Subject: Lifting roller tables for skid lines

Hello,

We build and refit conveyor lines for car body and paint shops. We need a lifting roller table for the points where a skid changes direction. The skid rolls in lengthwise from the table before it, the bed sinks and leaves it on two cross chains; or the same in reverse. We would take 120 a year. They run two shifts at 50 skids an hour, and nobody treats them gently.

A skid with its body weighs up to 2,000 kg. Its runners are 50 mm wide at 800 mm centres. The neighbouring tables carry them 550 mm above the floor, and the cross chains' tops lie at 510 mm. The skid must clear the chains when up, and the whole table when down, by at least 20 mm. The raised level must repeat within 2 mm, on floors that are out by up to 20 mm. There are 3,900 mm between the chains and 1,200 mm across, cables and operator controls aside. Skids leave to one side only. A stroke may take 3 s. Rolling speed is 36 m/min or more, with a slow approach to the stop. Our hoist takes 850 kg.

Each station has 380 V three-phase, but no compressed air. Expect dust and wash water (IP54 at least). Bodies must not hold a static charge. Fitters of 100 kg will step on the table, and must be able to work safely under the raised, loaded bed. The plant fences each station. Outside the fence we need an emergency stop and a lockable main switch to EN 60204-1.

We can pay about €15,000 each. We understand that you machine, cut, weld and paint in house, bend sheet up to 2.5 m long, and buy castings, forgings, mouldings, extrusions, gears and heat treatment from regular suppliers.

Regards,
Line projects, purchasing

The designer's answer:

## What the station asks of the table

The rollers must stand at 550 mm and the chains at 510 mm, so a raised skid clears the chains by 40 mm. Going down, the wheels' guiding flanges, 10 mm higher than their treads, must end 20 mm under the chains. That needs a stroke of 70 mm; I take 80.

Two load cases size the table:

- **Lifting.** Skid and body weigh 2,000 kg, and the moving bed about 405 kg: 2,405 × 9.81 = 23.6 kN, or 5.9 kN at each of four lifting points.
- **Rolling on.** Half the skid, 9.8 kN, stands on one outer axle alone, 4.9 kN a wheel.

## Lifting without losing the level

| Option | Sized for this table | Result |
|---|---|---|
| Two shafts with eccentrics, 40 mm throw | 23.6 kN × 0.04 m = 944 N·m together; stopping 10° off dead centre costs 40 × (1 − cos 10°) = 0.6 mm | taken |
| Four screw jacks | 100 strokes an hour × 0.08 m × 4,000 h = 32 km of nut travel a year; the level follows the nuts' wear | out |
| Four air bellows | 23.6 kN at 6 bar needs 39,300 mm², or 112 mm diameter each | needs air and hard stops |
| One gearmotor and belts for all axles | whichever axle is loaded can draw the full torque | taken |
| A gearmotor on each axle | the first axle must pull the skid's nose alone; four motors and four moving cables | out on price |

One 2.2 kW gearmotor drives both lift shafts through two 16B-1 chains, 15 teeth to 27. It needs 944 / 1.8 = 524 N·m before friction and is rated at 800. At 1,450 / 57.28 / 1.8 = 14 rpm, half a turn takes 2.1 s. Its brake holds 28 × 57.28 = 1,604 N·m, three times the load. Each chain pulls 472 N·m / 0.109 m = 4.3 kN.

The eccentrics are keyed and also shrunk on. Their torque reverses between lifting and lowering, which would work a loose key. Their rollers run under hardened runners.

## Keeping the bed down while a skid rolls on

The outer axles lie 1,596 mm from the middle, the lift shafts about 798. Half a skid on an outer axle outweighs the 4 kN bed and would tip it. The near pair of cam rollers then carries 16.7 kN, 8.3 kN each, and the far pair must hold down 2.9 kN. So an 8 mm stirrup passes under every cam roller, with 1 mm of play.

The same case sizes the lift shaft. The roller overhangs its pillow block by 143 mm: 8.3 kN × 143 mm = 1.19 kN·m. At the sprocket's keyway, the weakest section, a 50 mm shaft sees about 110 MPa.

At each end a 50 mm square bar under the bed runs between three adjustable track rollers. They hold the bed lengthwise and sideways while the eccentrics swing.

## One motor for four axles

Two wheels of 125 mm are pressed on each roller tube. Their treads are 60 mm wide at 800 mm centres, with outer flanges to guide the runners. Bare steel treads can lead static charge away; an ordinary plastic tyre would not.

The 0.75 kW gearmotor gives 63 N·m, or 63 / 0.0625 = 1,008 N at the treads: 0.5 m/s² for a full skid. At 112 rpm it runs 44 m/min, and an inverter gives the slow approach. A brake stop puts 7 × 12.9 = 90 N·m on the gearbox. Its 95 N·m peak leaves only 5% for the brake's scatter, so the maker must confirm it, or the brake be set lower.

Toothed belts need no oil close under the bodies. The axle pitch of 1,064 mm is exactly 133 belt teeth, so the long belts come out at 2,400 mm without an idler. All four axles are alike, each with a double pulley. Screws move every axle end 4 mm either way, to tension the belt and set the axle square.

The wheels turn on 6206 bearings round a fixed 30 mm shaft. Each bearing sits 19.5 mm from the shaft's support, so 4.9 kN gives 96 N·m and 36 MPa.

## A bed from sheet, a base from angle

The side frames are a 5 mm folded Z, 150 mm deep, at about 8.4 kg/m. A rolled 160 mm channel would add some 70 kg over both sides and use up much of the hoist's margin. With a wheel load of 4.9 kN acting 0.8 m beyond the lift point, the bare Z sees about 110 MPa. Each side is 3,480 mm long, so it is folded in two halves and butt welded over a splice.

The cam rollers bear 25 mm inboard of the side's web. A flat on the bottom flange, a rib and the cross member under the cover seam take that twist.

The base is 70 × 70 × 8 angle on six M20 studs, 990 mm apart across, which fits the 1,200 mm. Solid end cross members run from stud to stud and keep the outriggers from turning.

At 120 tables a year, cut and folded sheet and sawn sections need no patterns or dies of their own. That serves the price.

| Pieces | Material | Process |
|---|---|---|
| Base rails, outriggers, inner cross members, roller carriers | S355 angle | sawn, then milled or drilled |
| End cross members, rail soles, rail blocks, flange doublers, ledges | S235 bar | sawn; some milled or tapped |
| Middle cross member | S235, 20 mm | plasma-cut |
| Side frames, end and seam members, troughs, tray, stirrups, sliders | S235, 3 to 8 mm | laser-cut, folded |
| Foot, guide, cradle and keeper plates, ribs, flag | S235, 8 to 15 mm | laser-cut |
| Covers, belt and chain guards | galvanised DX51D, 2.5 mm | laser-cut, folded |
| Cradle bars, guide beams, stop post, cover bearers | S235 tube and channel | sawn |
| Lift shafts | C45, ground | sawn; keyways milled in one set-up |
| Eccentrics | C45 | turned; both bores in one set-up, so the throws match |
| Runners | 42CrMo4 | drilled soft, hardened, ground |
| Wheels; roller tubes | S355 | turned; sawn and ground |
| Axle shafts | hardened shaft steel | cut, flats milled, core tapped |

Gearmotors, chains, sprockets, belts, pulleys, bearings, switches and the drive controller are bought.

## Cables across a moving gap

The controller and its braking resistor hang on the base. Only the roller motor's cable, the skid switches' trunk and an earth bond cross to the bed, in loops that allow for 80 mm. Plugs for 380 V and 24 V differ in size. Conduits for the bus, safety circuit and height switches run to the floor.

## Assembly, and work underneath

1. Weld and paint the base, set it on its feet and bolt in the lift gearmotor.
2. Dress the lift shafts, shrink on the eccentrics at 220 °C, bolt the shafts down in phase and close the chains.
3. Build the bed with its drive, axles and belts.
4. Lower the bed on to the cam rollers, then fit the stirrups and keepers.
5. Wire it, test it and screw down the covers.

With the covers and the axle bolts off and the belts slack, the axles lift out upward. For work below, four M16 screw props stand on the end outriggers and hold the loaded bed at any height. They are kept on the emergency-stop post.

## Check against the brief

| Target | Verdict |
|---|---|
| 2,000 kg | to be load tested; the drive needs 524 of its 800 N·m, and the static 110 MPa compares with yields of 235 in the side frames and about 305 in the shafts |
| 50 mm runners at 800 mm | met; the 60 mm treads leave 5 mm each side |
| 550 mm level, floor out by 20 mm | met; 553 mm as drawn, and the studs have 40 mm of thread above their lock nuts |
| 20 mm clearances | met; with the rollers set at 550 mm, 40 mm up and 30 mm down over the flanges |
| Level within 2 mm | not shown; 0.6 mm from the eccentrics, if they stop within 10° of dead centre, but half a skid on an outer axle bends the bare Z there by 4,900 × 798² × 2,394 / (3 × 210,000 × 3.0 million) = 4 mm, and the stirrups' play adds 0.5 mm. The sag with the rail blocks must be worked out, and the side frames stiffened to suit |
| 3,900 × 1,200 mm | met; 3,480 × 1,065 |
| 3 s stroke | met; 2.1 s at full speed, 2.9 s with ramps of 0.8 s at each end |
| 36 m/min, slow approach | met; 44, by inverter |
| 50 skids an hour, two shifts | fatigue at the side frames' welds and the shafts' keyways, at 50 × 4,000 = 200,000 skids a year, must be worked out, then endurance tested |
| 850 kg | met by estimate, 650 to 750 kg; to be weighed |
| 380 V, no air | met |
| IP54 | motors, controls and switches are IP55 or better; the cable plugs are to be confirmed |
| No static charge | to be tested through the bearings |
| 100 kg on the covers | to be tested; channel bearers and the trough walls carry them |
| Safe work below | four props; to be load tested |
| Emergency stop and lockable switch outside the fence | met; both on their own post, the switch's handle at 720 mm, within the 600 to 1,900 of EN 60204-1 |
| €15,000 | not costed; one roller motor and tool-free sheet parts serve it |

These weak spots stay open, and must be settled before release:

- The end studs' threads see an estimated range of 86 MPa. Plain rod endures 89, and a broken stud could drop a corner of the base, and the prop that stands on it. So all six studs have threads rolled after hardening: even when tightened to 80% of yield, they endure (2 − 0.8) × 89 = 107 MPa by VDI 2230. The 86 MPa is still an estimate, and a strain test must show that the margin is sound.
- A stud's tip presses on the floor with about 7 kN / 278 mm² = 25 MPa inside its chamfer, so the buyer must name the concrete's strength; a weak floor needs steel plates under the tips, which aren't in the model yet.
- Each shaft hangs on one chain; if it breaks, that end sinks. Nobody goes below without the props. While the table runs they hang on their post and don't protect a skid or a fitter on top, so each shaft needs a catch or a second chain, which the model lacks.
- The eccentrics are open from the side, so the table relies on the plant's fence. The buyer must confirm that its gate opens the safety circuit.

design.py (build123d, millimetres) builds the pieces and their assembly, and ends with product, the parts list, where each made piece names the folder of its shop programs. Its other words: bodies: what moves as one, the first standing still; joins: how the copies of a body hold; joints: a tree, each at 0 in the pose drawn; holds_by: the pair that keeps a setting, or hand, or load; loops: pins that close a linkage; couples: gears, screws, belts and cables; cables: drawn only; order: each copy with the way it comes from, and how far; show: about six seconds of the product at work; stands: false if it is held, hung or bolted down; mounted: what a wall, door or bench holds; along: threaded on before the wire is fixed; in_place: wound, tied or threaded where it sits; carries: the load of its use; yearly: how many are made in a year; spec: the ratings, loads, sizes and flows of such a product; drives: what moves each axis; tools: tool points with their payload; tolerances: datums, sizes and fits that matter, by piece. Part 1 of 4:

FILE: design.py
"""Eccentric-lift power roller bed for car-body skids, in its high position. x runs across the bed, y along it."""
import math

from build123d import *


# ---- Base: welded angle steel on six studs
ANGLE, ANGLE_T, ANGLE_ROOT = 70, 8, 9  # equal angle, EN 10056; drawn without its root fillet
BASE_TOP = 195
RAIL_X = 242  # heel of each base rail
OUTRIGGER_Y = 960  # heel of each end outrigger
END_BAR_W, END_BAR_H, END_BAR_L = 40, 80, 1010  # solid end cross members from stud to stud, which keep the outriggers from turning
END_BAR_NOSE, END_BAR_TAPER = 6, 190  # their ends taper out along the outriggers, so that no weld meets a step in section
END_BAR_Y = OUTRIGGER_Y - END_BAR_W / 2
KEEL_T, KEEL_Z, KEEL_X, KEEL_HORN, KEEL_PLAY = 20, 45, 140, 40, 1  # the middle cross member: under the motor tray, in line with its outriggers
KEEL_KNEE_X, KEEL_KNEE_R = 208, 25  # its lower edge, which is in tension, sweeps out over each rail's sole without a notch
SOLE_W, SOLE_T, SOLE_X = 40, 10, 240  # a flat under each rail's web, so that the rail doesn't sag and bend the end studs
STIFFENER, STIFFENER_T, STIFFENER_L = 50, 6, 210  # an angle that closes each outrigger to a box
STUD_PAD_L, STUD_PAD_W, STUD_PAD_T = 57, 55, 6  # carries each levelling nut's load into the web and that box
RAIL_L = 2 * (OUTRIGGER_Y - END_BAR_W)
INNER_Y = 650  # middle of each inner cross member, clear of the sprocket's teeth through the chain's take-up
CHAIN_GAP_L, CHAIN_GAP_H, CHAIN_GAP_R = 102, 57, 10  # way for the chains' lower runs
OUTRIGGER_L = 278
FOOT_X, FOOT_Y = 495, 1000
FOOT_GAUGE = FOOT_Y - OUTRIGGER_Y  # stud from the outrigger's heel
FOOT_L, FOOT_W, FOOT_T, FOOT_R, FOOT_STUD_AT = 120, 70, 15, 25, 35
ANCHOR_D, ANCHOR_Y = 14, 58  # for an M12 floor anchor
STUD_L = 255  # runs right through its plate and stands on the floor, so that the plate's thread carries no load
PLATE_T, PLATE_R = 10, 10  # heavy flat plates, and their corners
HEAVY_T, HEAVY_R = 8, 10  # folded plate
LIGHT_T, LIGHT_R = 4, 4  # folded brackets
M4, M5, M6, M8, M10, M12, M16, M20 = 4, 5, 6, 8, 10, 12, 16, 20  # tapped holes
CLEAR = {4: 4.5, 5: 5.5, 8: 9, 10: 11, 12: 13.5, 16: 17.5, 20: 22}  # clearance holes
EDGE, SHAFT_EDGE = 1, 0.5  # lead-in chamfers, turned and ground
PRESS = 0.05  # interference of a hub bored S7 on a seat ground h6

SHAFT_D, SHAFT_L = 50, 812
CRANK = 40  # half the stroke
BLOCK_X = 280  # pillow blocks UCP210
BLOCK_H, BLOCK_L, BLOCK_W, BLOCK_FOOT, BLOCK_HUB, BLOCK_BODY, BLOCK_BOLTS = 57.2, 206, 60, 21, 56.8, 38, 159
BLOCK_SLOT = (25, 20)
INSERT_D, INSERT_W, INSERT_RIM, INSERT_L, INSERT_SHORT, INSERT_GRUB = 90, 24, 62.5, 51.6, 19, 9
PAD_L, PAD_W, PAD_H, PAD_JACK_Z = 320, 70, 46, 23
PAD_SLOT = (36, 18)  # with the block's own slots, 14 of take-up each way; at its end two links come out of the chain
SHAFT_Z = BASE_TOP + HEAVY_T + BLOCK_H
ECCENTRIC_D, ECCENTRIC_T, ECCENTRIC_SHIFT, ECCENTRIC_X = 125, 50, 18, 407
DISTANCE_D, DISTANCE_BORE = 60, 50.3  # spacer that each eccentric is shrunk on against
DISTANCE_X = BLOCK_X + INSERT_L - INSERT_SHORT
DISTANCE_L = ECCENTRIC_X - ECCENTRIC_T - DISTANCE_X
KEY_W, KEY_H, KEY_SEAT, KEY_HUB = 14, 9, 5.5, 3.8  # DIN 6885, keyways P9
CRANK_KEY_L, CRANK_KEY_X, SPROCKET_KEY_L = 45, 380, 56
CAM_D, CAM_W, CAM_BORE, CAM_SIDE = 52, 24, 31, 0.8  # stud track roller NUKR52
CAM_STUD_D, CAM_STUD_L, CAM_PLAIN, CAM_PITCH = 20, 41, 20, 1.5
CAM_SEAT = 18  # bored length ahead of the thread
FLAG_X, FLAG_HUB, FLAG_BORE, FLAG_REACH, FLAG_W, FLAG_T = 220, 80, 50.3, 76, 36, 12

# ---- Lift drive
CHAIN_PITCH, CHAIN_LINKS, CHAIN_ROLLER, CHAIN_PIN = 25.4, 84, 15.88, 8.28  # ISO 606 16B-1
CHAIN_INSIDE, CHAIN_INNER, CHAIN_WIDE, CHAIN_PLATE_H, CHAIN_PLATE_T = 17.02, 25.45, 36.1, 21, 3.1
CHAIN_X = (-215, -172)
MOTOR_TEETH, SHAFT_TEETH, TOOTH_W = 15, 27, 16.2
SPROCKET_HUB, SPROCKET_L, SPROCKET_X = 95, 66, sum(CHAIN_X) / 2
DRIVE_HUB, DRIVE_L = 85, 84
LIFT_SHOULDER_X, LIFT_OUT_D, LIFT_OUT_L, LIFT_OUT_H = -140, 40, 80, 140
LIFT_KEY = (12, 8, 70, 5, 3.3)  # width, height, length, depth in the shaft and in the hub
LIFT_BOX_W, LIFT_NOSE, LIFT_MOTOR_D, LIFT_MOTOR_DROP = 170, 12, 197, 20
LIFT_MID = LIFT_NOSE + LIFT_BOX_W / 2  # the motor's axis from the output shoulder
LIFT_FEET = [(LIFT_MID + x, y) for x in (-65, 65) for y in (-45, 85)]
LIFT_TERMINALS = (LIFT_MID - 30, 235, 124)  # cable socket
LIFT_RATIO, LIFT_RPM, LIFT_TORQUE, LIFT_BRAKE = 57.28, 1450, 800, 28  # the brake holds three times the 525 N m of mid-stroke
END_WASHER_D, END_WASHER_T, PULLEY_WASHER_D = 60, 12, 40
TRAY_Y, TRAY_H = (-110, 150), 45
TRAY_Z = BASE_TOP - ANGLE
SOLE_Z = TRAY_Z - SOLE_T
LIFT_Z = TRAY_Z + HEAVY_T + LIFT_OUT_H


def pitch_radius(teeth):
    return CHAIN_PITCH / 2 / math.sin(math.pi / teeth)


def chain_centres():
    """Distance between the sprockets at which the chain is taut."""
    centres = CHAIN_LINKS * CHAIN_PITCH / 2
    for _ in range(8):
        lean = math.asin((pitch_radius(MOTOR_TEETH) - pitch_radius(SHAFT_TEETH)) / centres)
        wrapped = MOTOR_TEETH * (0.5 + lean / math.pi) + SHAFT_TEETH * (0.5 - lean / math.pi)
        centres = (CHAIN_LINKS - wrapped) * CHAIN_PITCH / 2 / math.cos(lean)
    return centres, math.degrees(lean)


CHAIN_C, CHAIN_LEAN = chain_centres()
CHAIN_RUN = CHAIN_C * math.cos(math.radians(CHAIN_LEAN)) / CHAIN_PITCH  # straight run, in pitches
CHAIN_FALL = math.degrees(math.asin((LIFT_Z - SHAFT_Z) / CHAIN_C))
CHAIN_START = -(CHAIN_LEAN + CHAIN_FALL) * MOTOR_TEETH / 360  # a tooth gap of the drive sprocket stands upright
SPROCKET_TIMING = 180 + CHAIN_FALL + CHAIN_LEAN + (CHAIN_START - CHAIN_RUN) * 360 / SHAFT_TEETH  # keyway to tooth gap
SHAFT_Y = round(CHAIN_C * math.cos(math.radians(CHAIN_FALL)), 1)

# ---- Cam brackets under the bed
BRACKET_Y, BRACKET_L, BRACKET_W, BRACKET_H = 800, 280, 40, 50
RUNNER_T, RUNNER_SCREW_Y = 12, 80
BLIND = {5: 14, 8: 21, 10: 30, 12: 32}  # depth of blind tapped holes
RUNNER_Z = SHAFT_Z + CRANK + CAM_D / 2
STIRRUP_T, STIRRUP_R, STIRRUP_L, STIRRUP_BOLT_Y = HEAVY_T, HEAVY_R, 204, 126  # holds the bed down while a skid stands on one outer axle alone
STIRRUP_H = CAM_D + 1 + STIRRUP_T
KEEPER_L, KEEPER_H, KEEPER_DROP, KEEPER_BOLT_Y, KEEPER_BOLT_Z = 126, 100, 10, 41, 22

# ---- Bed frame
BED_L = 3480
SIDE_X, SIDE_H, SIDE_T, SIDE_R = 450, 150, 5, 5
SIDE_LIP, SIDE_FOOT = 21.5, 55  # top flange outward, bottom flange inward
SIDE_Z = RUNNER_Z + RUNNER_T + BRACKET_H
DECK_Z = SIDE_Z + SIDE_H
INSIDE_X = SIDE_X - SIDE_T
BRACKET_X = SIDE_X - BRACKET_W / 2
RAIL_HOLE_Y, RAIL_HOLE_Z = (975, 1450), 95  # holes for a sensor rail, in both side frames
SPARE_HOLE_Y, SPARE_HOLE_Z = (1200, 1400), 110
CLIP_Y, CLIP_Z = (260, 750), 124  # cable clips behind the cover's lip
FLANGE_HOLE_X, BOND_Y = 420, 200  # holes in the bottom flange
SPLICE_L, SPLICE_H, SPLICE_Z = 240, 90, 65
END_FLANGE, END_RELIEF = 45, 6
SEAM_Y = 935
DOUBLER_W, DOUBLER_T, DOUBLER_Y = 40, 8, (580, 990)  # a flat on the bottom flange, which runs past both ends of each rail block
DOUBLER_Z = SIDE_Z + SIDE_T + DOUBLER_T
RIB_H, RIB_NOSE = 115, 15  # a rib over each cam roller ties that flat to the web
MEMBER_H, MEMBER_FLANGE, MEMBER_FOOT = DECK_Z - DOUBLER_Z, 40, 35  # cross members under the cover seams; they stand on the flats and take the cam rollers' offset
BAR_W, BAR_H, BAR_T, BAR_CLIP_X = 50, 30, 4, -240  # tubes that carry the roller gearmotor
BEARER_W, BEARER_H, BEARER_T = 50, 25, 4  # channels under the covers
BEARER_Y, SHORT_BEARER_Y = (0, 145), (640, 1335)  # across the bed where the belts dip; elsewhere from the far side to a belt trough, clear of the wheels through their take-up

# ---- Covers
COVER_T, COVER_R, COVER_X, COVER_LIP, COVER_GAP = 2.5, 2.5, 477, 30, 2
COVER_SCREW_X, COVER_SCREW_IN, COVER_SCREW_END, COVER_HOLE = 463, 22, 30, 7
COVER_SCREW_Y = (COVER_SCREW_IN, SEAM_Y - COVER_SCREW_IN, SEAM_Y + COVER_SCREW_IN, BED_L / 2 - COVER_SCREW_END)
WINDOW_PLAY, WINDOW_TREAD_L, WINDOW_FLANGE_L, WINDOW_R = 4, 108, 134, 3

# ---- Roller axles
AXLE_PITCH, TRACK = 1064, 800  # for skids with 50 mm runners
AXLE_Y = [(k - 1.5) * AXLE_PITCH for k in range(4)]
AXLE_DROP = 48  # under the covers
AXLE_Z = DECK_Z - AXLE_DROP
WHEEL_D, TREAD_W, FLANGE_D, FLANGE_CONE, WHEEL_W = 125, 60, 145, 4, 67
WHEEL_X = (TRACK - TREAD_W) / 2
TUBE_D, TUBE_T, SEAT_D, TUBE_SEAT = 45, 6, 44.5, 38  # ground at its ends for the wheels and the pulley
TUBE_LEAD, TUBE_LEAD_L = 0.25, 2  # taper that starts a wheel on its seat
TUBE_L = 2 * (WHEEL_X + TUBE_SEAT)
WHEEL_BORE, WHEEL_RELIEF_D, WHEEL_RELIEF = 36, 54, 2
BEARING_BORE, BEARING_D, BEARING_W, BEARING_RIM, BEARING_Z = 30, 62, 16, 41, 44  # 6206-2RS
BALL_D, BALL_CIRCLE = 9.5, 46
CIRCLIP_T, CIRCLIP_B, CIRCLIP_GAP, GROOVE_D, GROOVE_W = 2, 5.5, 8, 65, 2.15  # DIN 472
SHIM, SHIM_T, SHIM_SLOT = 50, 1, 13  # takes up the shaft's fitting clearance at each end
AXLE_L = 2 * (INSIDE_X - SHIM_T)
SPACER_D, SPACER_BORE, END_FLOAT = 38, 30.2, 0.5
SPACER_L = AXLE_L / 2 - SIDE_T - WHEEL_X - BEARING_Z - BEARING_W - END_FLOAT
AXLE_HOLE, AXLE_TAKE_UP = 13, 4  # each way, in slots: a screw at each end of an axle tensions its belt and sets it square
AXLE_FLAT, AXLE_FLAT_L = 2, SIDE_T + END_FLOAT  # keeps the shaft from turning with its bolt
SLIDER_H, SLIDER_EAR_Y, SLIDER_EAR, SLIDER_PLAY = 50, 90, 30, 0.3  # carries the shaft's end, and slides on a ledge
LEDGE_W, LEDGE_H, LEDGE_L = 6, 16, 80

# ---- Roller drive
BELT_PITCH, BELT_W, BELT_BACK, BELT_LAND, BELT_TOOTH = 8, 36, 1.7, 0.7, (5.2, 2.8, 3.2)  # 8M with carbon cords; its round teeth and grooves are drawn with straight flanks
PULLEY_TEETH, PULLEY_FACE, PULLEY_FLANGE_D, PULLEY_FLANGE_T, PULLEY_GROOVE = 34, 39, 91, 1.5, (6.2, 3.8, 3.6)
PULLEY_HUB, PULLEY_HUB_L, PULLEY_POCKET = 66, 14, 44
PULLEY_R = PULLEY_TEETH * BELT_PITCH / (2 * math.pi)
PULLEY_W = PULLEY_FACE + 2 * PULLEY_FLANGE_T
BELT_MID_X = WHEEL_X - PULLEY_HUB_L - PULLEY_W  # between the two rows of each pulley, whose hub lies against the wheel
BELT_X = (BELT_MID_X + PULLEY_W / 2, BELT_MID_X - PULLEY_W / 2)
SMALL_KEY = (8, 7, 50, 4, 3.3)  # width, height, length, depth in the shaft and in the hub
TUBE_KEY, TUBE_KEY_X = (14, 6, 70, 4, 2.1), 333  # DIN 6885-3, the low form for hollow shafts
PULLEY_SEAT_X = BELT_MID_X - PULLEY_W - EDGE  # where the ground length begins
SHORT_C, MIDDLE_C = 312, 760  # from the gearmotor to the two inner axles; the belts are the stock 8M lengths 896, 1792 and 2400
ROLL_Y = (SHORT_C ** 2 - MIDDLE_C ** 2) / (2 * AXLE_PITCH)
ROLL_DROP = math.sqrt(SHORT_C ** 2 - (ROLL_Y - AXLE_Y[1]) ** 2)
ROLL_Z = AXLE_Z - ROLL_DROP
SHORT_TILT, MIDDLE_TILT = -math.degrees(math.asin(ROLL_DROP / SHORT_C)), math.degrees(math.asin(ROLL_DROP / MIDDLE_C))
ROLL_SHOULDER_X, ROLL_OUT_D, ROLL_OUT_L, ROLL_OUT_H = BELT_MID_X - PULLEY_W, 30, 60, 90
ROLL_MOTOR_D, ROLL_MOTOR_DROP, ROLL_MID, ROLL_JOURNAL = 156, 10, -96, 110
PULLEY_SEAT = ROLL_OUT_L + 1  # the end washer stands clear of the shaft
ROLL_FEET = [(ROLL_MID + x, y) for x in (-55, 55) for y in (-55, 55)]
ROLL_TERMINALS = (-330, 103, 18)  # cable socket
ROLL_RATIO, ROLL_RPM, ROLL_TORQUE, ROLL_BRAKE = 12.9, 1440, 63, 7  # a brake stop stays under the gearbox's peak torque
CRADLE_L, CRADLE_W = 250, 146
CRADLE_X, CRADLE_Z = ROLL_SHOULDER_X + ROLL_MID, ROLL_Z - ROLL_OUT_H
HANGER_X, HANGER_Y, HANGER_W, HANGER_D = 50, 100, 30, 40  # four posts, welded under the cradle bars
HANGER_L = DECK_Z - BAR_H - CRADLE_Z
BAR_Y = (ROLL_Y - HANGER_Y, ROLL_Y + HANGER_Y)

# ---- Guards
# They keep off a hand that comes from the side. The eccentrics and the underside stay open, so the table needs the plant's fence.
LANE_W, LANE_SLOT, LANE_SLOT_R = 104, 78, 35  # the belts' lane, whose walls carry the covers over the pulleys, and its slots for the rollers
LANE_RELIEF = 10  # at the end members' flanges and the gearmotor's nose
TROUGH_T, TROUGH_R, TROUGH_DROP, TROUGH_Y = 3, 3, 102, 600
TROUGH_Z = DECK_Z - TROUGH_DROP
TROUGH_END_L, TROUGH_BOLT_X, TROUGH_BOLT_GAUGE = 94, 28, 38
PAN_Z, PAN_PLAY, PAN_NOSE = TROUGH_Z - ANGLE - COVER_T, 2, 110  # belt guard, and its opening for the gearmotor
PAN_INNER_H = DECK_Z - PAN_Z - 1  # props the cover as soon as it gives
PAN_OUTER_H = 110  # its wall behind the side frame: as high as passes the punch
PAN_BOLTS = [(a * TROUGH_BOLT_X, b * (TROUGH_Y + ANGLE_T - TROUGH_BOLT_GAUGE)) for a in (-1, 1) for b in (-1, 1)]
SCREEN_H, SCREEN_FOOT, SCREEN_GAUGE, SCREEN_LIFT, SCREEN_SLOT, SCREEN_SLOT_Z = 120, 34, 20, 8, 88, 34  # a fixed wall beside the chains
SCREEN_FOOT_Y, SCREEN_END_Y, SCREEN_BOLT_Y = 600, 935, (-490, -170, -50, 550)
HOOD_Z, HOOD_TOP, HOOD_END_Y, HOOD_SCREW_Z = 95, 193, 905, 108  # two guards on that wall, which come out under the raised bed
HOOD_NARROW, HOOD_WIDE = (-1, -110, 57, (-600, -220)), (1, -108, 97, (-50, 600))  # end of the base, inner edge, width of the top, screws
HOOD_TILT = 1.5  # each falls with its chain toward the middle, under the lowered roller tube
HOOD_SCREW_Y = HOOD_NARROW[3] + HOOD_WIDE[3]

# ---- Vertical guides
GUIDE_BAR, GUIDE_Y, GUIDE_BOTTOM = 50, 1095, 190
BEAM, BEAM_H, BEAM_T, BEAM_L, BEAM_PLUG = 60, 40, 4, 770, (5, 17)  # lies flat, under the belt trough
BEAM_Y = GUIDE_Y + (GUIDE_BAR + BEAM) / 2
BEAM_PLATE_L, BEAM_PLATE_W, BEAM_PLATE_NOSE, BEAM_BOLT_Y = 320, 130, 90, 100
GUIDE_PLATE_W, GUIDE_PLATE_L, GUIDE_WINDOW, GUIDE_SLOT = 200, 265, 60, 15
GUIDE_PLATE_Y = RAIL_L / 2  # its inner edge
GUIDE_BOLT_X = (-80, -45, 45, 80)
GUIDE_TOP = BASE_TOP + PLATE_T
CARRIER_L, CARRIER_STUD_Z, CARRIER_BOLTS = 44, 45, (22, 54)
GUIDE_REACH, GUIDE_HEEL = (GUIDE_BAR + CAM_D) / 2, CAM_W / 2 + CAM_SIDE
# Each roller's carrier about the bar: x, y, turn, and the end of the carrier that its screw pushes
CARRIERS = [(GUIDE_REACH, GUIDE_HEEL, 0, 1), (-GUIDE_REACH, GUIDE_HEEL, 0, -1), (GUIDE_HEEL, -GUIDE_REACH, -90, 1)]
COLLAR_D, COLLAR_BORE, COLLAR_L = 35, 20.5, 14  # carries the nut past the stud's plain shank
LUG_W, LUG_H, LUG_SCREW_Z, LUG_GAP = 20, 28, 17, 10
# For work under the bed, a screw prop stands head down on each end outrigger; its tip goes through a hole in the side frame,
# and its nut is run up under the beam end plate. The four hold the loaded bed level at any height
PROP_Y, PROP_HOLE = 1012, 20

# ---- Switches and controls
SWITCH, SWITCH_L, SWITCH_Z, SWITCH_GAP = 40, 118, 250, 5  # inductive height switch
SWITCH_SCREWS, SWITCH_HOLES = 30, (46, 106)  # EN 50041 pattern: across, and from the sensing face
SWITCH_Y = FLAG_REACH + SWITCH_GAP + SWITCH_HOLES[0]  # its screws from the lift shaft
SWITCH_BRACKET_Y = END_BAR_Y - SHAFT_Y
SWITCH_BRACKET_W, SWITCH_BRACKET_H, SWITCH_FOOT, SWITCH_BOLTS, SWITCH_SLOT = 78, 82, 72, (26, 56), 64  # the switches follow the shaft through its take-up
SWITCH_X = FLAG_X - SWITCH / 2
SENSOR_X, SENSOR_Y, SENSOR_Z = -515, (-1380, 1265, 1430), DECK_Z - 26  #: present, slow, stop
SENSOR_AIM = 45  # over the cover's edge, on to the side of the skid's runner 50 above the rollers
SENSOR_D, SENSOR_BACK, SENSOR_NOSE, SENSOR_LENS, SENSOR_NUT = 18, 40, 30, 14, (24, 4)
SENSOR_BRACKET_W, SENSOR_FOOT, SENSOR_HOLE, SENSOR_SCREWS = 32, 52, 18.5, (20, 42)
SHELF_T, SHELF_R, SHELF_L, SHELF_W, SHELF_H, SHELF_DROP = 3, 3, 525, 85, 38, 25  # sensor rail
SHELF_Y, SHELF_Z = sum(RAIL_HOLE_Y) / 2, SIDE_Z + RAIL_HOLE_Z - SHELF_DROP
SHELF_SLOTS, SHELF_SLOT_L = (-165, 0, 165), 130
SHELF_TOP = SHELF_Z + SHELF_T
HUB_Y, HUB_L, HUB_W, HUB_H, HUB_X, HUB_SCREWS = 1045, 60, 56, 40, -502, 40  # sensor distributor
PANEL_L, PANEL_H, PANEL_FLANGE, PANEL_Y, PANEL_X = 550, 135, 40, 345, -320  # controller bracket
PANEL_BOLT_Y, PANEL_BOLT_GAUGE = 230, 52
DRIVE_BOX = (150, 330, 160)  # field drive controller
DRIVE_Y, DRIVE_Z, DRIVE_BOLTS = 440, 150, [(y, z) for y in (-140, 140) for z in (-60, 10)]
# Its sockets: end, distance from the back, height over the middle
POWER_PORTS = [(-1, 115, 45), (-1, 40, 55), (-1, 125, -50), (-1, 80, -45)]  # 380 V: roller motor, lift motor, mains, braking resistor
CONTROL_PORTS = [(1, 115, -45), (1, 75, -45), (1, 35, -45)]  # 24 V: bus to the next table, bus in, safety circuit
SIGNAL_PORTS = [(1, 115, 45), (-1, 125, -5)]  # 24 V: skid switches, emergency stop and reset
DRIVE_EARTH = (-20, -135, DRIVE_BOX[2] / 2)
RESISTOR_W, RESISTOR_L, RESISTOR_H, RESISTOR_TAB, RESISTOR_TAB_T, RESISTOR_GLAND_Z = 60, 165, 30, 15, 3, 17  # braking resistor
RESISTOR_Y, RESISTOR_Z, RESISTOR_SCREWS = 165, 95, [(s * 20, s * 75) for s in (-1, 1)]
STOP_BOX, STOP_L, STOP_H, STOP_FLOOR, STOP_TRAVEL, STOP_SOCKET_Z = 68, 106, 53, 2.5, 5, 14  # emergency stop and reset
STOP_Y, RESET_Y, RESET_TRAVEL = -22, 28, 4
STOP_SCREWS = [(s * 20, s * 45) for s in (-1, 1)]
ISOLATOR_W, ISOLATOR_L, ISOLATOR_D, ISOLATOR_FLOOR, ISOLATOR_SCREWS = 80, 137, 75, 5, 120  # enclosed main switch
ISOLATOR_Z, ISOLATOR_ENTRY, ISOLATOR_DIAL, ISOLATOR_DIAL_T, ISOLATOR_SPINDLE = 720, (20, 22), 64, 10, 12  # its handle is 0.6 to 1.9 m up (EN 60204-1)
PADLOCK_D, PADLOCK_R = 8, 23  # hole for a padlock's shackle, and its place on the handle
POST_X, POST_Y = -1200, -1500  # their post stands outside the plant's fence, on the side that no skid crosses
POST, POST_T, POST_L, POST_CLIP_Z = 40, 3, 980, (790, 190)
POST_FOOT, POST_ANCHORS, POST_HEAD_L, POST_HEAD_W, POST_HEAD_T = 160, 120, 250, 110, 6
MAINS_CLIP_Z = ((470, 190), (440, 160))  # up the post: the feeder's conduit, and the controller's
POST_TOP = PLATE_T + POST_L + POST_HEAD_T
PARK_X = (-102, -60, 60, 102)  # the service props hang here
SOCKET_L = 10
POWER_PLUG, CONTROL_PLUG, SIGNAL_PLUG, FITTING = (23, 27, 60), (17, 25, 60), (12, 15, 38), (20, 27, 38)  # thread, body, length
POWER_ADAPTOR, CONTROL_ADAPTOR = (20, 27, 40), (16, 24, 40)  # on a plug's rear thread, for the conduit: thread, flats, length
ADAPTOR_STOP, WIRE_WALL = 15, 3  # where the conduit ends in an adaptor, and the wall round the wires that go on
CONDUIT_CLIP_X = (143, 178, 213)  # under the end cross member
PORTS = [(POWER_PORTS, POWER_PLUG), (CONTROL_PORTS, CONTROL_PLUG), (SIGNAL_PORTS, SIGNAL_PLUG)]
CLIP_T, TERMINAL_T, TERMINAL_L, TERMINAL_Z = 2, 1, 28, 4.6  # cable clips and the bond's terminals
BOND_TURNS = (215, 200, -90, 90)
CONDUIT_D, MOTOR_CABLE_D, RESISTOR_CABLE_D, SIGNAL_CABLE_D, BOND_D = 16, 13, 9, 5, 7
TIE_Y, TIE_W, TIE_T, TIE_REACH = -375, 4.8, 1.3, 7
TIE_EYE = (SOLE_X - SOLE_W / 2 - TIE_REACH, SOLE_Z - TIE_REACH)  # the tied conduit lies at the inner corner of the sole
DUCT_X, DUCT_Y = 575, (-1115, -170, 1290, 1370, 1445)  # the five conduits end in plugs inside the plant's floor duct
FEEDER_Y = POST_Y - 330  # the plug for the plant's feeder, on the floor by the post

# ---- Standard fasteners
HEXAGON = {8: (13, 5.3, 6.8), 12: (18, 7.5, 10.8), 16: (24, 10, 14.8), 20: (30, 12.5, 18)}  # flats, head, nut
FLANGED = {5: (8, 5.4, 11.8, 1), 8: (13, 8.1, 18, 1.2), 10: (15, 9.2, 22.3, 1.5), 12: (16, 11.5, 26.6, 1.8), 16: (24, 16, 34.5, 2.4), 20: (30, 20, 42.8, 3)}  # flats, height, flange, rim
LOCK_NUT = (13, 4)  # ISO 4035 M8
WASHER = {12: (13, 24, 2.5), 16: (17, 30, 3), 20: (21, 37, 3)}
BUTTON = {4: (7.6, 2.2, 2.5), 5: (9.5, 2.75, 3)}  # head, height, key
CAP = {5: (8.5, 5, 4)}
PITCH = {4: 0.7, 5: 0.8, 6: 1, 8: 1.25, 10: 1.5, 12: 1.75, 16: 2, 20: 2.5}
SUNK = {8: (17.92, 5), 16: (33.6, 10)}  # ISO 10642: head, key
# Thread and length
SPROCKET_BOLT, BLOCK_BOLT, PROP_BOLT, AXLE_BOLT, JACK_SCREW, GUIDE_SCREW = (16, 40), (16, 60), (16, 200), (12, 30), (8, 80), (8, 30)
SHORT_BOLT, SMALL_BOLT, PLATE_BOLT, STIRRUP_BOLT, MOTOR_BOLT = (8, 16), (8, 20), (10, 30), (10, 40), (12, 30)
KEY_SCREW, RING_SCREW, FLAG_SCREW, PULLEY_SCREW = (10, 16), (10, 6), (6, 16), (6, 8)
STOP_SCREW, COVER_SCREW, SMALL_SCREW, LONG_SCREW, RUNNER_SCREW = (4, 8), (5, 10), (5, 12), (5, 50), (8, 25)

ON = (Align.CENTER, Align.CENTER, Align.MIN)
UNDER = (Align.CENTER, Align.CENTER, Align.MAX)
DOWN, PLUS_X, MINUS_X, PLUS_Y, MINUS_Y = Rot(180, 0, 0), Rot(0, 90, 0), Rot(0, -90, 0), Rot(-90, 0, 0), Rot(90, 0, 0)
BOTH = (-1, 1)

# ---- Middle lines of the folded sections
TRAY_LINE = [(TRAY_Y[0] + HEAVY_T / 2, TRAY_H), (TRAY_Y[0] + HEAVY_T / 2, HEAVY_T / 2), (TRAY_Y[1] - HEAVY_T / 2, HEAVY_T / 2), (TRAY_Y[1] - HEAVY_T / 2, TRAY_H)]
PAD_LINE = [(s * (PAD_L - HEAVY_T) / 2, z) for s, z in ((-1, PAD_H), (-1, HEAVY_T / 2), (1, HEAVY_T / 2), (1, PAD_H))]
SIDE_LINE = [(-SIDE_FOOT, SIDE_T / 2), (-SIDE_T / 2, SIDE_T / 2), (-SIDE_T / 2, SIDE_H - SIDE_T / 2), (SIDE_LIP, SIDE_H - SIDE_T / 2)]
END_LINE = [(-END_FLANGE, 1.5 * SIDE_T - SIDE_H), (-SIDE_T / 2, 1.5 * SIDE_T - SIDE_H), (-SIDE_T / 2, -SIDE_T / 2), (-END_FLANGE, -SIDE_T / 2)]
MEMBER_LINE = [(y - MEMBER_FLANGE / 2, z - SIDE_T / 2) for y, z in ((MEMBER_FOOT, SIDE_T - MEMBER_H), (SIDE_T / 2, SIDE_T - MEMBER_H), (SIDE_T / 2, 0), (MEMBER_FLANGE, 0))]
COVER_LINE = [(s * (COVER_X - COVER_T / 2), z) for s, z in ((-1, COVER_T - COVER_LIP), (-1, COVER_T / 2), (1, COVER_T / 2), (1, COVER_T - COVER_LIP))]
STIRRUP_HALF = [(BRACKET_L / 2, -STIRRUP_T / 2), ((STIRRUP_L - STIRRUP_T) / 2, -STIRRUP_T / 2), ((STIRRUP_L - STIRRUP_T) / 2, STIRRUP_T / 2 - STIRRUP_H)]
STIRRUP_LINE = [(-y, z) for y, z in STIRRUP_HALF] + STIRRUP_HALF[::-1]
SWITCH_LINE = [(-SWITCH_FOOT, LIGHT_T / 2), (-LIGHT_T / 2, LIGHT_T / 2), (-LIGHT_T / 2, SWITCH_BRACKET_H)]
SHELF_LINE = [(-SHELF_W, SHELF_T / 2), (-SHELF_T / 2, SHELF_T / 2), (-SHELF_T / 2, SHELF_H)]
PANEL_LINE = [(PANEL_FLANGE, LIGHT_T / 2), (LIGHT_T / 2, LIGHT_T / 2), (LIGHT_T / 2, -PANEL_H)]
SENSOR_LINE = [(-SENSOR_FOOT, SHELF_T / 2), (-SHELF_T / 2, SHELF_T / 2), (-SHELF_T / 2, SENSOR_Z - SHELF_TOP + SENSOR_BRACKET_W / 2)]
TROUGH_LINE = [(s * (LANE_W - TROUGH_T) / 2, z) for s, z in ((-1, TROUGH_DROP), (-1, TROUGH_T / 2), (1, TROUGH_T / 2), (1, TROUGH_DROP))]
PAN_LINE = [(s * (LANE_W - COVER_T) / 2, z) for s, z in ((-1, PAN_INNER_H), (-1, COVER_T / 2), (1, COVER_T / 2), (1, PAN_OUTER_H))]
SCREEN_LINE = [(-SCREEN_FOOT, COVER_T / 2), (COVER_T / 2, COVER_T / 2), (COVER_T / 2, SCREEN_H)]
NARROW_LINE, WIDE_LINE = ([(-COVER_T / 2, HOOD_Z), (-COVER_T / 2, HOOD_TOP - COVER_T / 2), (top, HOOD_TOP - COVER_T / 2)] for _, _, top, _ in (HOOD_NARROW, HOOD_WIDE))
SLIDER_LINE = [(-SIDE_T / 2, SLIDER_H / 2), (-SIDE_T / 2, SIDE_T / 2 - SLIDER_EAR_Y), (-SLIDER_EAR, SIDE_T / 2 - SLIDER_EAR_Y)]

# ---- Hole patterns: along the piece, and from the heel of an angle
RAIL_HOLES = [(s * SHAFT_Y + e * BLOCK_BOLTS / 2, BLOCK_X - RAIL_X) for s in BOTH for e in BOTH]
BOND_TAP, EARTH_TAP = (-SCREEN_BOLT_Y[0], SCREEN_GAUGE), (-5, PANEL_BOLT_GAUGE)  # the near rail's bond takes a hole that the far rail's guard has
RAIL_TAPS = [*[(-PANEL_Y + e * PANEL_BOLT_Y, PANEL_BOLT_GAUGE) for e in BOTH], *[(-y, SCREEN_GAUGE) for y in SCREEN_BOLT_Y], EARTH_TAP]
END_TAPS = [*[(x, M10) for x in GUIDE_BOLT_X], *[(x - SWITCH_X, M8) for x in SWITCH_BOLTS]]  # along the bar, and size
INNER_TAPS = [(x - SWITCH_X, INNER_Y + ANGLE / 2 - SHAFT_Y + SWITCH_BRACKET_Y) for x in SWITCH_BOLTS]
POST_FRONT_TAPS = [*MAINS_CLIP_Z[0], *MAINS_CLIP_Z[1], *[ISOLATOR_Z - PLATE_T + s * ISOLATOR_SCREWS / 2 for s in BOTH]]
OUTRIGGER_STUD = FOOT_X - RAIL_X - OUTRIGGER_L / 2


# ---------------------------------------------------------------- sections
def folded(line, t, r):
    """Section of a sheet t thick along a middle line with square corners, bent to the inside radius r."""
    points = [Vector(p) for p in line]
    normals = [(b - a).normalized().rotate(Axis.Z, 90) for a, b in zip(points, points[1:])]
    shifts = [normals[0], *(a + b for a, b in zip(normals, normals[1:])), normals[-1]]
    left, right = ([p + n * (s * t / 2) for p, n in zip(points, shifts)] for s in (1, -1))
    with BuildSketch(mode=Mode.PRIVATE) as section:
        with BuildLine():
            Polyline(*right, *left[::-1], close=True)
        make_face()
        for k in range(1, len(points) - 1):
            inner, outer = (left, right) if normals[k - 1].cross(normals[k]).Z > 0 else (right, left)
            fillet(section.vertices().sort_by_distance(inner[k])[0], r)
            fillet(section.vertices().sort_by_distance(outer[k])[0], r + t)
    return section.sketch


def angle_section(leg=ANGLE, t=ANGLE_T):
    """Rolled angle about the x axis: heel on the axis, flange along y, web along z."""
    with BuildSketch(Plane.YZ, mode=Mode.PRIVATE) as section:
        Polygon((0, 0), (leg, 0), (leg, t), (t, t), (t, leg), (0, leg), align=None)
    return section.sketch


def box_section(width, height, t):
    """Cold-formed hollow section about the x axis."""
    with BuildSketch(Plane.YZ, mode=Mode.PRIVATE) as section:
        RectangleRounded(width, height, 2 * t)
        RectangleRounded(width - 2 * t, height - 2 * t, t, mode=Mode.SUBTRACT)
    return section.sketch


def keyed_bore(d, width, depth):
    """A bore with its keyway toward +x."""
    with BuildSketch(mode=Mode.PRIVATE) as bore:
        Circle(d / 2)
        Rectangle(d / 2 + depth, width, align=(Align.MIN, Align.CENTER))
    return bore.sketch


# ---------------------------------------------------------------- base
def make_base_rail():
    with BuildPart() as rail:
        extrude(angle_section(), amount=RAIL_L / 2, both=True)
        with BuildSketch():
            with Locations(*RAIL_HOLES):
                SlotOverall(*PAD_SLOT)
            with Locations(*RAIL_TAPS):  # controller bracket, chain screen and earth leads
                Circle(M8 / 2)
        extrude(amount=ANGLE_T, mode=Mode.SUBTRACT)
    return rail.part


def make_end_cross_member():
    end, side = END_BAR_L / 2, END_BAR_W / 2
    with BuildPart() as member:
        with BuildSketch():
            Polygon((0, -side), (end - END_BAR_TAPER, -side), (end, side - END_BAR_NOSE), (end, side), (0, side), align=None)
            mirror(about=Plane.YZ)
        extrude(amount=-END_BAR_H)
        for x, size in END_TAPS:
            with Locations((x, 0)):
                Cylinder(size / 2, BLIND[size], align=UNDER, mode=Mode.SUBTRACT)
        with Locations(*[(x, 0, -END_BAR_H) for x in CONDUIT_CLIP_X]):
            Cylinder(M5 / 2, BLIND[5], align=ON, mode=Mode.SUBTRACT)
    return member.part


def make_middle_cross_member():
    """Its two horns reach up through the motor tray to the rails' flanges. The seams under the tray stop short of its knees."""
    with BuildPart() as member:
        with BuildSketch() as outline:
            Polygon((0, KEEL_Z), (KEEL_X, KEEL_Z), (KEEL_KNEE_X, TRAY_Z), (RAIL_X, TRAY_Z), (RAIL_X, BASE_TOP), (RAIL_X - KEEL_HORN, BASE_TOP),
                    (KEEL_X, TRAY_Z + HEAVY_T), (KEEL_X, TRAY_Z), (0, TRAY_Z), align=None)
            fillet(outline.vertices().sort_by_distance((KEEL_KNEE_X, TRAY_Z))[0], KEEL_KNEE_R)
            mirror(about=Plane.YZ)
        extrude(amount=KEEL_T)
    return member.part


def make_rail_sole():
    with BuildPart() as sole:
        Box(SOLE_W, RAIL_L, SOLE_T, align=ON)
    return sole.part


def make_inner_cross_member():
    with BuildPart() as member:
        extrude(angle_section(), amount=RAIL_X, both=True)
        with BuildSketch(Plane.XZ):
            with Locations((RAIL_X, ANGLE)):
                RectangleRounded(2 * CHAIN_GAP_L, 2 * CHAIN_GAP_H, CHAIN_GAP_R)
        extrude(amount=-ANGLE_T, mode=Mode.SUBTRACT)
        with BuildSketch():
            with Locations(*INNER_TAPS):
                Circle(M8 / 2)
        extrude(amount=ANGLE_T, mode=Mode.SUBTRACT)
    return member.part


def make_end_outrigger():
    with BuildPart() as outrigger:
        extrude(angle_section(), amount=OUTRIGGER_L / 2, both=True)
        with BuildSketch():
            with Locations(*[(s * OUTRIGGER_STUD, FOOT_GAUGE) for s in BOTH]):
                Circle(CLEAR[20] / 2)
        extrude(amount=ANGLE_T, mode=Mode.SUBTRACT)
    return outrigger.part


def make_middle_outrigger():
    with BuildPart() as outrigger:
        extrude(angle_section(), amount=OUTRIGGER_L - ANGLE_T)
        with Locations((OUTRIGGER_L - ANGLE, 0, 0)):  # coped under the rail's flange
            Box(ANGLE, ANGLE, ANGLE_T, align=Align.MIN, mode=Mode.SUBTRACT)
        with BuildSketch():
            with Locations((OUTRIGGER_L / 2 - OUTRIGGER_STUD, FOOT_GAUGE)):
                Circle(CLEAR[20] / 2)
        extrude(amount=ANGLE_T, mode=Mode.SUBTRACT)
    return outrigger.part


def make_outrigger_stiffener():
    with BuildPart() as stiffener:
        extrude(angle_section(STIFFENER, STIFFENER_T), amount=STIFFENER_L / 2, both=True)
    return stiffener.part


def make_stud_pad():
    with BuildPart() as pad:
        with BuildSketch():
            with Locations((RAIL_X + ANGLE_T + STIFFENER_L - FOOT_X, ANGLE_T - FOOT_GAUGE)):
                Rectangle(STUD_PAD_L, STUD_PAD_W, align=Align.MIN)
            Circle(CLEAR[20] / 2, mode=Mode.SUBTRACT)
        extrude(amount=STUD_PAD_T / 2, both=True)
    return pad.part


def make_motor_tray():
    with BuildPart() as tray:
        extrude(Plane.YZ * folded(TRAY_LINE, HEAVY_T, HEAVY_R), amount=RAIL_X, both=True)
        with BuildSketch():
            with Locations(*[(LIFT_SHOULDER_X + x, y) for x, y in LIFT_FEET]):
                Circle(CLEAR[12] / 2)
            with GridLocations(2 * RAIL_X, 0, 2, 1):  # for the middle cross member's horns
                Rectangle(2 * (RAIL_X - KEEL_X + KEEL_PLAY), KEEL_T + 2 * KEEL_PLAY)
        extrude(amount=HEAVY_T, mode=Mode.SUBTRACT)
    return tray.part


def make_bearing_pad():
    with BuildPart() as pad:
        extrude(Plane.YZ * folded(PAD_LINE, HEAVY_T, HEAVY_R), amount=PAD_W / 2, both=True)
        with BuildSketch():
            with GridLocations(0, BLOCK_BOLTS, 1, 2):
                SlotOverall(*PAD_SLOT, rotation=90)
        extrude(amount=HEAVY_T, mode=Mode.SUBTRACT)
        with Locations(Pos(0, 0, PAD_JACK_Z) * PLUS_Y):  # jack screws
            Cylinder(M8 / 2, PAD_L, mode=Mode.SUBTRACT)
    return pad.part


def make_foot_plate():
    with BuildPart() as foot:
        with BuildSketch():
            with Locations((0, FOOT_L / 2 - FOOT_STUD_AT)):
                RectangleRounded(FOOT_W, FOOT_L, FOOT_R)
            Circle(M20 / 2, mode=Mode.SUBTRACT)
            with Locations((0, ANCHOR_Y)):
                Circle(ANCHOR_D / 2, mode=Mode.SUBTRACT)
        extrude(amount=FOOT_T)
    return foot.part


# ---------------------------------------------------------------- lift
def make_lift_shaft():
    with BuildPart() as shaft:
        with BuildSketch(Plane.YZ):
            Circle(SHAFT_D / 2)
        extrude(amount=SHAFT_L / 2, both=True)
        chamfer(shaft.edges().filter_by(GeomType.CIRCLE), SHAFT_EDGE)
        with BuildSketch(Plane.XY.offset(SHAFT_D / 2)):  # all keyways in line
            with GridLocations(2 * CRANK_KEY_X, 0, 2, 1):
                SlotOverall(CRANK_KEY_L, KEY_W)
            with Locations((SPROCKET_X, 0)):
                SlotOverall(SPROCKET_KEY_L, KEY_W)
        extrude(amount=-KEY_SEAT, mode=Mode.SUBTRACT)
    return shaft.part


def make_eccentric():
    with BuildPart() as eccentric:
        with Locations((-ECCENTRIC_SHIFT, 0)):
            Cylinder(ECCENTRIC_D / 2, ECCENTRIC_T, align=UNDER)
        Cylinder((SHAFT_D - PRESS) / 2, ECCENTRIC_T, align=UNDER, mode=Mode.SUBTRACT)
        chamfer(eccentric.edges().filter_by(GeomType.CIRCLE), EDGE)
        Box(SHAFT_D / 2 + KEY_HUB, KEY_W, ECCENTRIC_T, align=(Align.MIN, Align.CENTER, Align.MAX), mode=Mode.SUBTRACT)
        with Locations((-CRANK, 0)):  # M20 x 1.5 behind a bored seat, for the cam roller's stud
            Cylinder(CAM_STUD_D / 2, ECCENTRIC_T, align=UNDER, mode=Mode.SUBTRACT)
        with Locations(Pos(0, 0, -ECCENTRIC_T / 2) * PLUS_X):  # set screw on the key
            Cylinder(M10 / 2, ECCENTRIC_D, align=ON, mode=Mode.SUBTRACT)
    return eccentric.part


def make_eccentric_spacer():
    with BuildPart() as spacer:
        Cylinder(DISTANCE_D / 2, DISTANCE_L, align=ON)
        Cylinder(DISTANCE_BORE / 2, DISTANCE_L, align=ON, mode=Mode.SUBTRACT)
        chamfer(spacer.edges().filter_by(GeomType.CIRCLE).group_by(Axis.Z)[-1], EDGE / 2)
    return spacer.part


def make_switch_flag():
    with BuildPart() as flag:
        with BuildSketch() as outline:
            Circle(FLAG_REACH)
            Rectangle(FLAG_REACH, FLAG_W, align=(Align.MIN, Align.CENTER), mode=Mode.INTERSECT)
            Circle(FLAG_HUB / 2)
            fillet(outline.vertices().filter_by(lambda v: abs(abs(v.Y) - FLAG_W / 2) < 0.1), FLAG_T / 3)
            Circle(FLAG_BORE / 2, mode=Mode.SUBTRACT)
        extrude(amount=FLAG_T)
        with Locations(Pos(0, 0, FLAG_T / 2) * MINUS_X):  # set screw
            Cylinder(M6 / 2, FLAG_HUB, align=ON, mode=Mode.SUBTRACT)
    return flag.part


def make_sprocket_washer():
    with BuildPart() as washer:
        Cylinder(END_WASHER_D / 2, END_WASHER_T, align=UNDER)
        CounterSinkHole(CLEAR[16] / 2, SUNK[16][0] / 2, counter_sink_angle=90)
    return washer.part


# ---------------------------------------------------------------- guides
def carrier_places():
    return [Pos(x, y) * Rot(0, 0, turn) for x, y, turn, _ in CARRIERS]


def make_guide_plate():
    with BuildPart() as plate:
        with BuildSketch():
            with Locations((0, GUIDE_PLATE_Y - GUIDE_Y + GUIDE_PLATE_L / 2)):
                RectangleRounded(GUIDE_PLATE_W, GUIDE_PLATE_L, PLATE_R)
            RectangleRounded(GUIDE_WINDOW, GUIDE_WINDOW, PLATE_R / 2, mode=Mode.SUBTRACT)
            with Locations(*[(x, END_BAR_Y - GUIDE_Y) for x in GUIDE_BOLT_X]):
                Circle(CLEAR[10] / 2, mode=Mode.SUBTRACT)
            with Locations(*carrier_places()):
                with Locations(*[(0, y) for y in CARRIER_BOLTS]):
                    SlotOverall(GUIDE_SLOT, PLATE_T, mode=Mode.SUBTRACT)
        extrude(amount=PLATE_T)
    return plate.part


def make_guide_lug():
    with BuildPart() as lug:
        Box(PLATE_T, LUG_W, LUG_H, align=ON)
        with Locations(Pos(0, 0, LUG_SCREW_Z) * PLUS_X):
            Cylinder(M8 / 2, PLATE_T, mode=Mode.SUBTRACT)
    return lug.part


def make_roller_carrier():
    with BuildPart() as carrier:
        extrude(angle_section(), amount=CARRIER_L / 2, both=True)
        with Locations(*[(0, y) for y in CARRIER_BOLTS]):
            Cylinder(M8 / 2, ANGLE_T, align=ON, mode=Mode.SUBTRACT)
        with Locations(Pos(0, 0, CARRIER_STUD_Z) * PLUS_Y):  # the stud's seat
            Cylinder(CAM_STUD_D / 2, ANGLE_T, align=ON, mode=Mode.SUBTRACT)
    return carrier.part


def make_stud_collar():
    with BuildPart() as collar:
        Cylinder(COLLAR_D / 2, COLLAR_L, align=ON)
        Cylinder(COLLAR_BORE / 2, COLLAR_L, align=ON, mode=Mode.SUBTRACT)
        chamfer(collar.edges().filter_by(GeomType.CIRCLE).group_by(SortBy.RADIUS)[-1], EDGE / 2)
    return collar.part


def make_guide_bar():
    with BuildPart() as bar:
        Box(GUIDE_BAR, GUIDE_BAR, SIDE_Z + BEAM_H - GUIDE_BOTTOM, align=ON)
    return bar.part


def make_guide_beam():
    with BuildPart() as beam:
        extrude(box_section(BEAM, BEAM_H, BEAM_T), amount=BEAM_L / 2, both=True)
    return beam.part


def make_beam_end_plate():
    with BuildPart() as plate:
        with BuildSketch() as outline:
            half = [(0, BEAM_PLATE_L / 2), (-SIDE_FOOT, BEAM_PLATE_L / 2), (-BEAM_PLATE_W, BEAM_PLATE_NOSE / 2)]
            Polygon(*half, *[(x, -y) for x, y in half[::-1]], align=None)
            fillet(outline.vertices(), PLATE_R / 2)
            with Locations(*[(FLANGE_HOLE_X - SIDE_X, s * BEAM_BOLT_Y) for s in BOTH]):
                Circle(CLEAR[10] / 2, mode=Mode.SUBTRACT)
            with Locations(*[(FLANGE_HOLE_X - SIDE_X, s * (BEAM_Y - PROP_Y)) for s in BOTH]):  # for a service prop, left or right
                Circle(PROP_HOLE / 2, mode=Mode.SUBTRACT)
        extrude(amount=PLATE_T)
    return plate.part

# ---------------------------------------------------------------- bed
def make_side_frame_right():  # each side is two halves, butt welded and ground flush
    with BuildPart() as side:
        extrude(Plane.XZ * folded(SIDE_LINE, SIDE_T, SIDE_R), amount=BED_L / 2, dir=(0, 1, 0))
        with BuildSketch(Plane.YZ):
            with Locations(*[(y, SIDE_H - AXLE_DROP) for y in AXLE_Y[2:]]):
                SlotCenterToCenter(2 * AXLE_TAKE_UP, AXLE_HOLE)
            with Locations(*[(y, RAIL_HOLE_Z) for y in RAIL_HOLE_Y], *[(y, SPARE_HOLE_Z) for y in SPARE_HOLE_Y]):
                Circle(CLEAR[8] / 2)
            with Locations(*[(y, CLIP_Z) for y in CLIP_Y]):
                Circle(M5 / 2)
        extrude(amount=-SIDE_T, mode=Mode.SUBTRACT)
        with BuildSketch():
            with Locations(*[(FLANGE_HOLE_X - SIDE_X, BEAM_Y + s * BEAM_BOLT_Y) for s in BOTH]):
                Circle(CLEAR[10] / 2)
            with Locations((FLANGE_HOLE_X - SIDE_X, BOND_Y)):
                Circle(CLEAR[8] / 2)
            with Locations((FLANGE_HOLE_X - SIDE_X, PROP_Y)):
                Circle(PROP_HOLE / 2)
        extrude(amount=SIDE_T, mode=Mode.SUBTRACT)
        with BuildSketch(Plane.XY.offset(SIDE_H)):
            with Locations(*[(COVER_SCREW_X - SIDE_X, y) for y in COVER_SCREW_Y]):
                Circle(M5 / 2)
        extrude(amount=-SIDE_T, mode=Mode.SUBTRACT)
    return side.part


def make_side_frame_left():
    with BuildPart() as side:
        add(mirror(make_side_frame_right(), about=Plane.XZ, mode=Mode.PRIVATE))
    return side.part


def make_splice_plate():
    with BuildPart() as plate:
        with BuildSketch():
            RectangleRounded(SPLICE_H, SPLICE_L, PLATE_R)
        extrude(amount=SIDE_T)
    return plate.part


def make_flange_doubler():
    with BuildPart() as doubler:
        Box(DOUBLER_W, DOUBLER_Y[1] - DOUBLER_Y[0], DOUBLER_T, align=UNDER)
    return doubler.part


def make_cam_rib():
    with BuildPart() as rib:
        with BuildSketch():
            Polygon((0, 0), (0, RIB_H), (-RIB_NOSE, RIB_H), (-DOUBLER_W, RIB_NOSE), (-DOUBLER_W, 0), align=None)
        extrude(amount=HEAVY_T / 2, both=True)
    return rib.part


def make_end_member():
    with BuildPart() as member:
        extrude(Plane.YZ * folded(END_LINE, SIDE_T, SIDE_R), amount=INSIDE_X, both=True)
        with Locations(*[(s * INSIDE_X, 0, SIDE_T - SIDE_H) for s in BOTH]):  # clears the side frames' bends
            Box(2 * END_RELIEF, 2 * END_FLANGE, SIDE_T + SIDE_R, align=ON, mode=Mode.SUBTRACT)
    return member.part


def make_seam_member():
    with BuildPart() as member:
        extrude(Plane.YZ * folded(MEMBER_LINE, SIDE_T, SIDE_R), amount=INSIDE_X, both=True)
        with BuildSketch(Plane.XZ):  # the belt trough lies in this notch
            with Locations((BELT_MID_X, 0)):
                RectangleRounded(LANE_W + EDGE, 2 * TROUGH_DROP, TROUGH_R + TROUGH_T)
        extrude(amount=MEMBER_FLANGE, both=True, mode=Mode.SUBTRACT)
    return member.part


def cover_bearer(end):
    """A channel, open toward the cover, from the far side frame to x = end."""
    with BuildPart(mode=Mode.PRIVATE) as bearer:
        with BuildSketch(Plane.YZ.offset(-INSIDE_X)):
            Rectangle(BEARER_W, BEARER_H, align=(Align.CENTER, Align.MIN))
            with Locations((0, BEARER_T)):
                Rectangle(BEARER_W - 2 * BEARER_T, BEARER_H, align=(Align.CENTER, Align.MIN), mode=Mode.SUBTRACT)
        extrude(amount=INSIDE_X + end)
    return bearer.part


def make_cover_bearer():
    return cover_bearer(INSIDE_X)


def make_short_cover_bearer():
    return cover_bearer(BELT_MID_X - LANE_W / 2)


def make_cradle_bar():
    with BuildPart() as bar:
        extrude(box_section(BAR_W, BAR_H, BAR_T), amount=INSIDE_X, both=True)
        with Locations((BAR_CLIP_X, 0, -BAR_H / 2)):  # for a cable clip
            Cylinder(M8 / 2, BAR_T, align=ON, mode=Mode.SUBTRACT)
    return bar.part


def make_cradle_post():
    with BuildPart() as post:
        Box(HANGER_W, HANGER_D, HANGER_L, align=ON)
        Cylinder(M12 / 2, BLIND[12], align=ON, mode=Mode.SUBTRACT)
    return post.part


def make_cradle_plate():
    with BuildPart() as plate:
        with BuildSketch():
            RectangleRounded(CRADLE_W, CRADLE_L, PLATE_R)
            with GridLocations(2 * HANGER_X, 2 * HANGER_Y, 2, 2):
                Circle(CLEAR[12] / 2, mode=Mode.SUBTRACT)
            with Locations(*[(x - ROLL_MID, y) for x, y in ROLL_FEET]):
                Circle(CLEAR[8] / 2, mode=Mode.SUBTRACT)
        extrude(amount=HEAVY_T)
    return plate.part


def make_rail_block():
    with BuildPart() as block:
        Box(BRACKET_W, BRACKET_L, BRACKET_H, align=ON)
        with GridLocations(0, 2 * STIRRUP_BOLT_Y, 1, 2):
            Cylinder(M10 / 2, BLIND[10], align=ON, mode=Mode.SUBTRACT)
        with GridLocations(0, 2 * RUNNER_SCREW_Y, 1, 2):
            Cylinder(M8 / 2, BLIND[8], align=ON, mode=Mode.SUBTRACT)
        with Locations(*[Pos(BRACKET_W / 2, s * KEEPER_BOLT_Y, KEEPER_BOLT_Z) * MINUS_X for s in BOTH]):
            Cylinder(M10 / 2, BLIND[10], align=ON, mode=Mode.SUBTRACT)
    return block.part


def make_runner_rail():
    with BuildPart() as runner:
        Box(BRACKET_W, BRACKET_L, RUNNER_T, align=UNDER)
        with GridLocations(0, 2 * STIRRUP_BOLT_Y, 1, 2):
            Hole(CLEAR[10] / 2)
        with GridLocations(0, 2 * RUNNER_SCREW_Y, 1, 2):
            CounterSinkHole(CLEAR[8] / 2, SUNK[8][0] / 2, counter_sink_angle=90)
    return runner.part


def make_stirrup():
    with BuildPart() as stirrup:
        extrude(Plane.YZ * folded(STIRRUP_LINE, STIRRUP_T, STIRRUP_R), amount=BRACKET_W / 2, both=True)
        with GridLocations(0, 2 * STIRRUP_BOLT_Y, 1, 2):
            Cylinder(CLEAR[10] / 2, STIRRUP_T, align=UNDER, mode=Mode.SUBTRACT)
    return stirrup.part


def make_keeper_plate():
    with BuildPart() as plate:
        with BuildSketch():
            with Locations((KEEPER_H / 2 + KEEPER_DROP + KEEPER_BOLT_Z - BRACKET_H, 0)):
                RectangleRounded(KEEPER_H, KEEPER_L, 2 * EDGE)
            with GridLocations(0, 2 * KEEPER_BOLT_Y, 1, 2):
                Circle(CLEAR[10] / 2, mode=Mode.SUBTRACT)
        extrude(amount=PLATE_T)
    return plate.part


def cover_cuts(axle, screws):
    """Two stepped wheel windows and four screw holes."""
    with BuildSketch(mode=Mode.PRIVATE) as cuts:
        with Locations((WHEEL_X - WINDOW_PLAY, axle)):
            Rectangle(WHEEL_W, WINDOW_TREAD_L, align=(Align.MIN, Align.CENTER))
        with Locations((WHEEL_X + WHEEL_W + WINDOW_PLAY, axle)):
            Rectangle(WHEEL_W - TREAD_W + 2 * WINDOW_PLAY, WINDOW_FLANGE_L, align=(Align.MAX, Align.CENTER))
        fillet(cuts.vertices(), WINDOW_R)
        with Locations(*[(COVER_SCREW_X, y) for y in screws]):
            Circle(COVER_HOLE / 2)
        mirror(about=Plane.YZ)
    return cuts.sketch


def make_middle_cover():
    with BuildPart() as cover:
        extrude(Plane.XZ.offset(-COVER_GAP / 2) * folded(COVER_LINE, COVER_T, COVER_R), amount=SEAM_Y - COVER_GAP, dir=(0, 1, 0))
        extrude(cover_cuts(AXLE_Y[2], COVER_SCREW_Y[:2]), amount=COVER_T, dir=(0, 0, 1), mode=Mode.SUBTRACT)
    return cover.part


def make_end_cover():
    with BuildPart() as cover:
        extrude(Plane.XZ.offset(-COVER_GAP / 2) * folded(COVER_LINE, COVER_T, COVER_R), amount=BED_L / 2 - SEAM_Y - COVER_GAP / 2, dir=(0, 1, 0))
        extrude(cover_cuts(AXLE_Y[3] - SEAM_Y, [y - SEAM_Y for y in COVER_SCREW_Y[2:]]), amount=COVER_T, dir=(0, 0, 1), mode=Mode.SUBTRACT)
    return cover.part


# ---------------------------------------------------------------- axles
def make_wheel():
    with BuildPart() as wheel:
        with BuildSketch(Plane.XZ):
            Polygon((0, 0), (WHEEL_D / 2 - EDGE, 0), (WHEEL_D / 2, EDGE), (WHEEL_D / 2, TREAD_W), (FLANGE_D / 2, TREAD_W + FLANGE_CONE),
                    (FLANGE_D / 2, WHEEL_W - EDGE), (FLANGE_D / 2 - EDGE, WHEEL_W), (0, WHEEL_W), align=None)
        revolve(axis=Axis.Z)
        Cylinder(WHEEL_BORE / 2, WHEEL_W, align=ON, mode=Mode.SUBTRACT)
        Cylinder((SEAT_D - PRESS) / 2, TUBE_SEAT, align=ON, mode=Mode.SUBTRACT)
        with Locations((0, 0, BEARING_Z)):
            Cylinder(BEARING_D / 2, WHEEL_W, align=ON, mode=Mode.SUBTRACT)
            Cylinder(WHEEL_RELIEF_D / 2, WHEEL_RELIEF, align=UNDER, mode=Mode.SUBTRACT)  # the shoulder meets the outer ring only
        rims = wheel.edges().filter_by(GeomType.CIRCLE).group_by(Axis.Z)
        chamfer([rims[k].sort_by(SortBy.RADIUS)[0] for k in (0, -1)], EDGE / 2)
        with Locations((0, 0, BEARING_Z + BEARING_W)):
            Cylinder(GROOVE_D / 2, GROOVE_W, align=ON, mode=Mode.SUBTRACT)
    return wheel.part


def make_roller_tube():
    width, _, length, depth, _ = TUBE_KEY
    end, bore, seat, idle = TUBE_L / 2, TUBE_D / 2 - TUBE_T, SEAT_D / 2, EDGE - WHEEL_X
    with BuildPart() as tube:
        with BuildSketch():
            Polygon((-end, bore), (end, bore), (end, seat - TUBE_LEAD), (end - TUBE_LEAD_L, seat), (PULLEY_SEAT_X, seat), (PULLEY_SEAT_X, TUBE_D / 2),
                    (idle, TUBE_D / 2), (idle, seat), (TUBE_LEAD_L - end, seat), (-end, seat - TUBE_LEAD), align=None)
        revolve(axis=Axis.X)
        with BuildSketch(Plane.XY.offset(seat)):
            with Locations((TUBE_KEY_X, 0)):
                SlotOverall(length, width)
        extrude(amount=-depth, mode=Mode.SUBTRACT)
    return tube.part
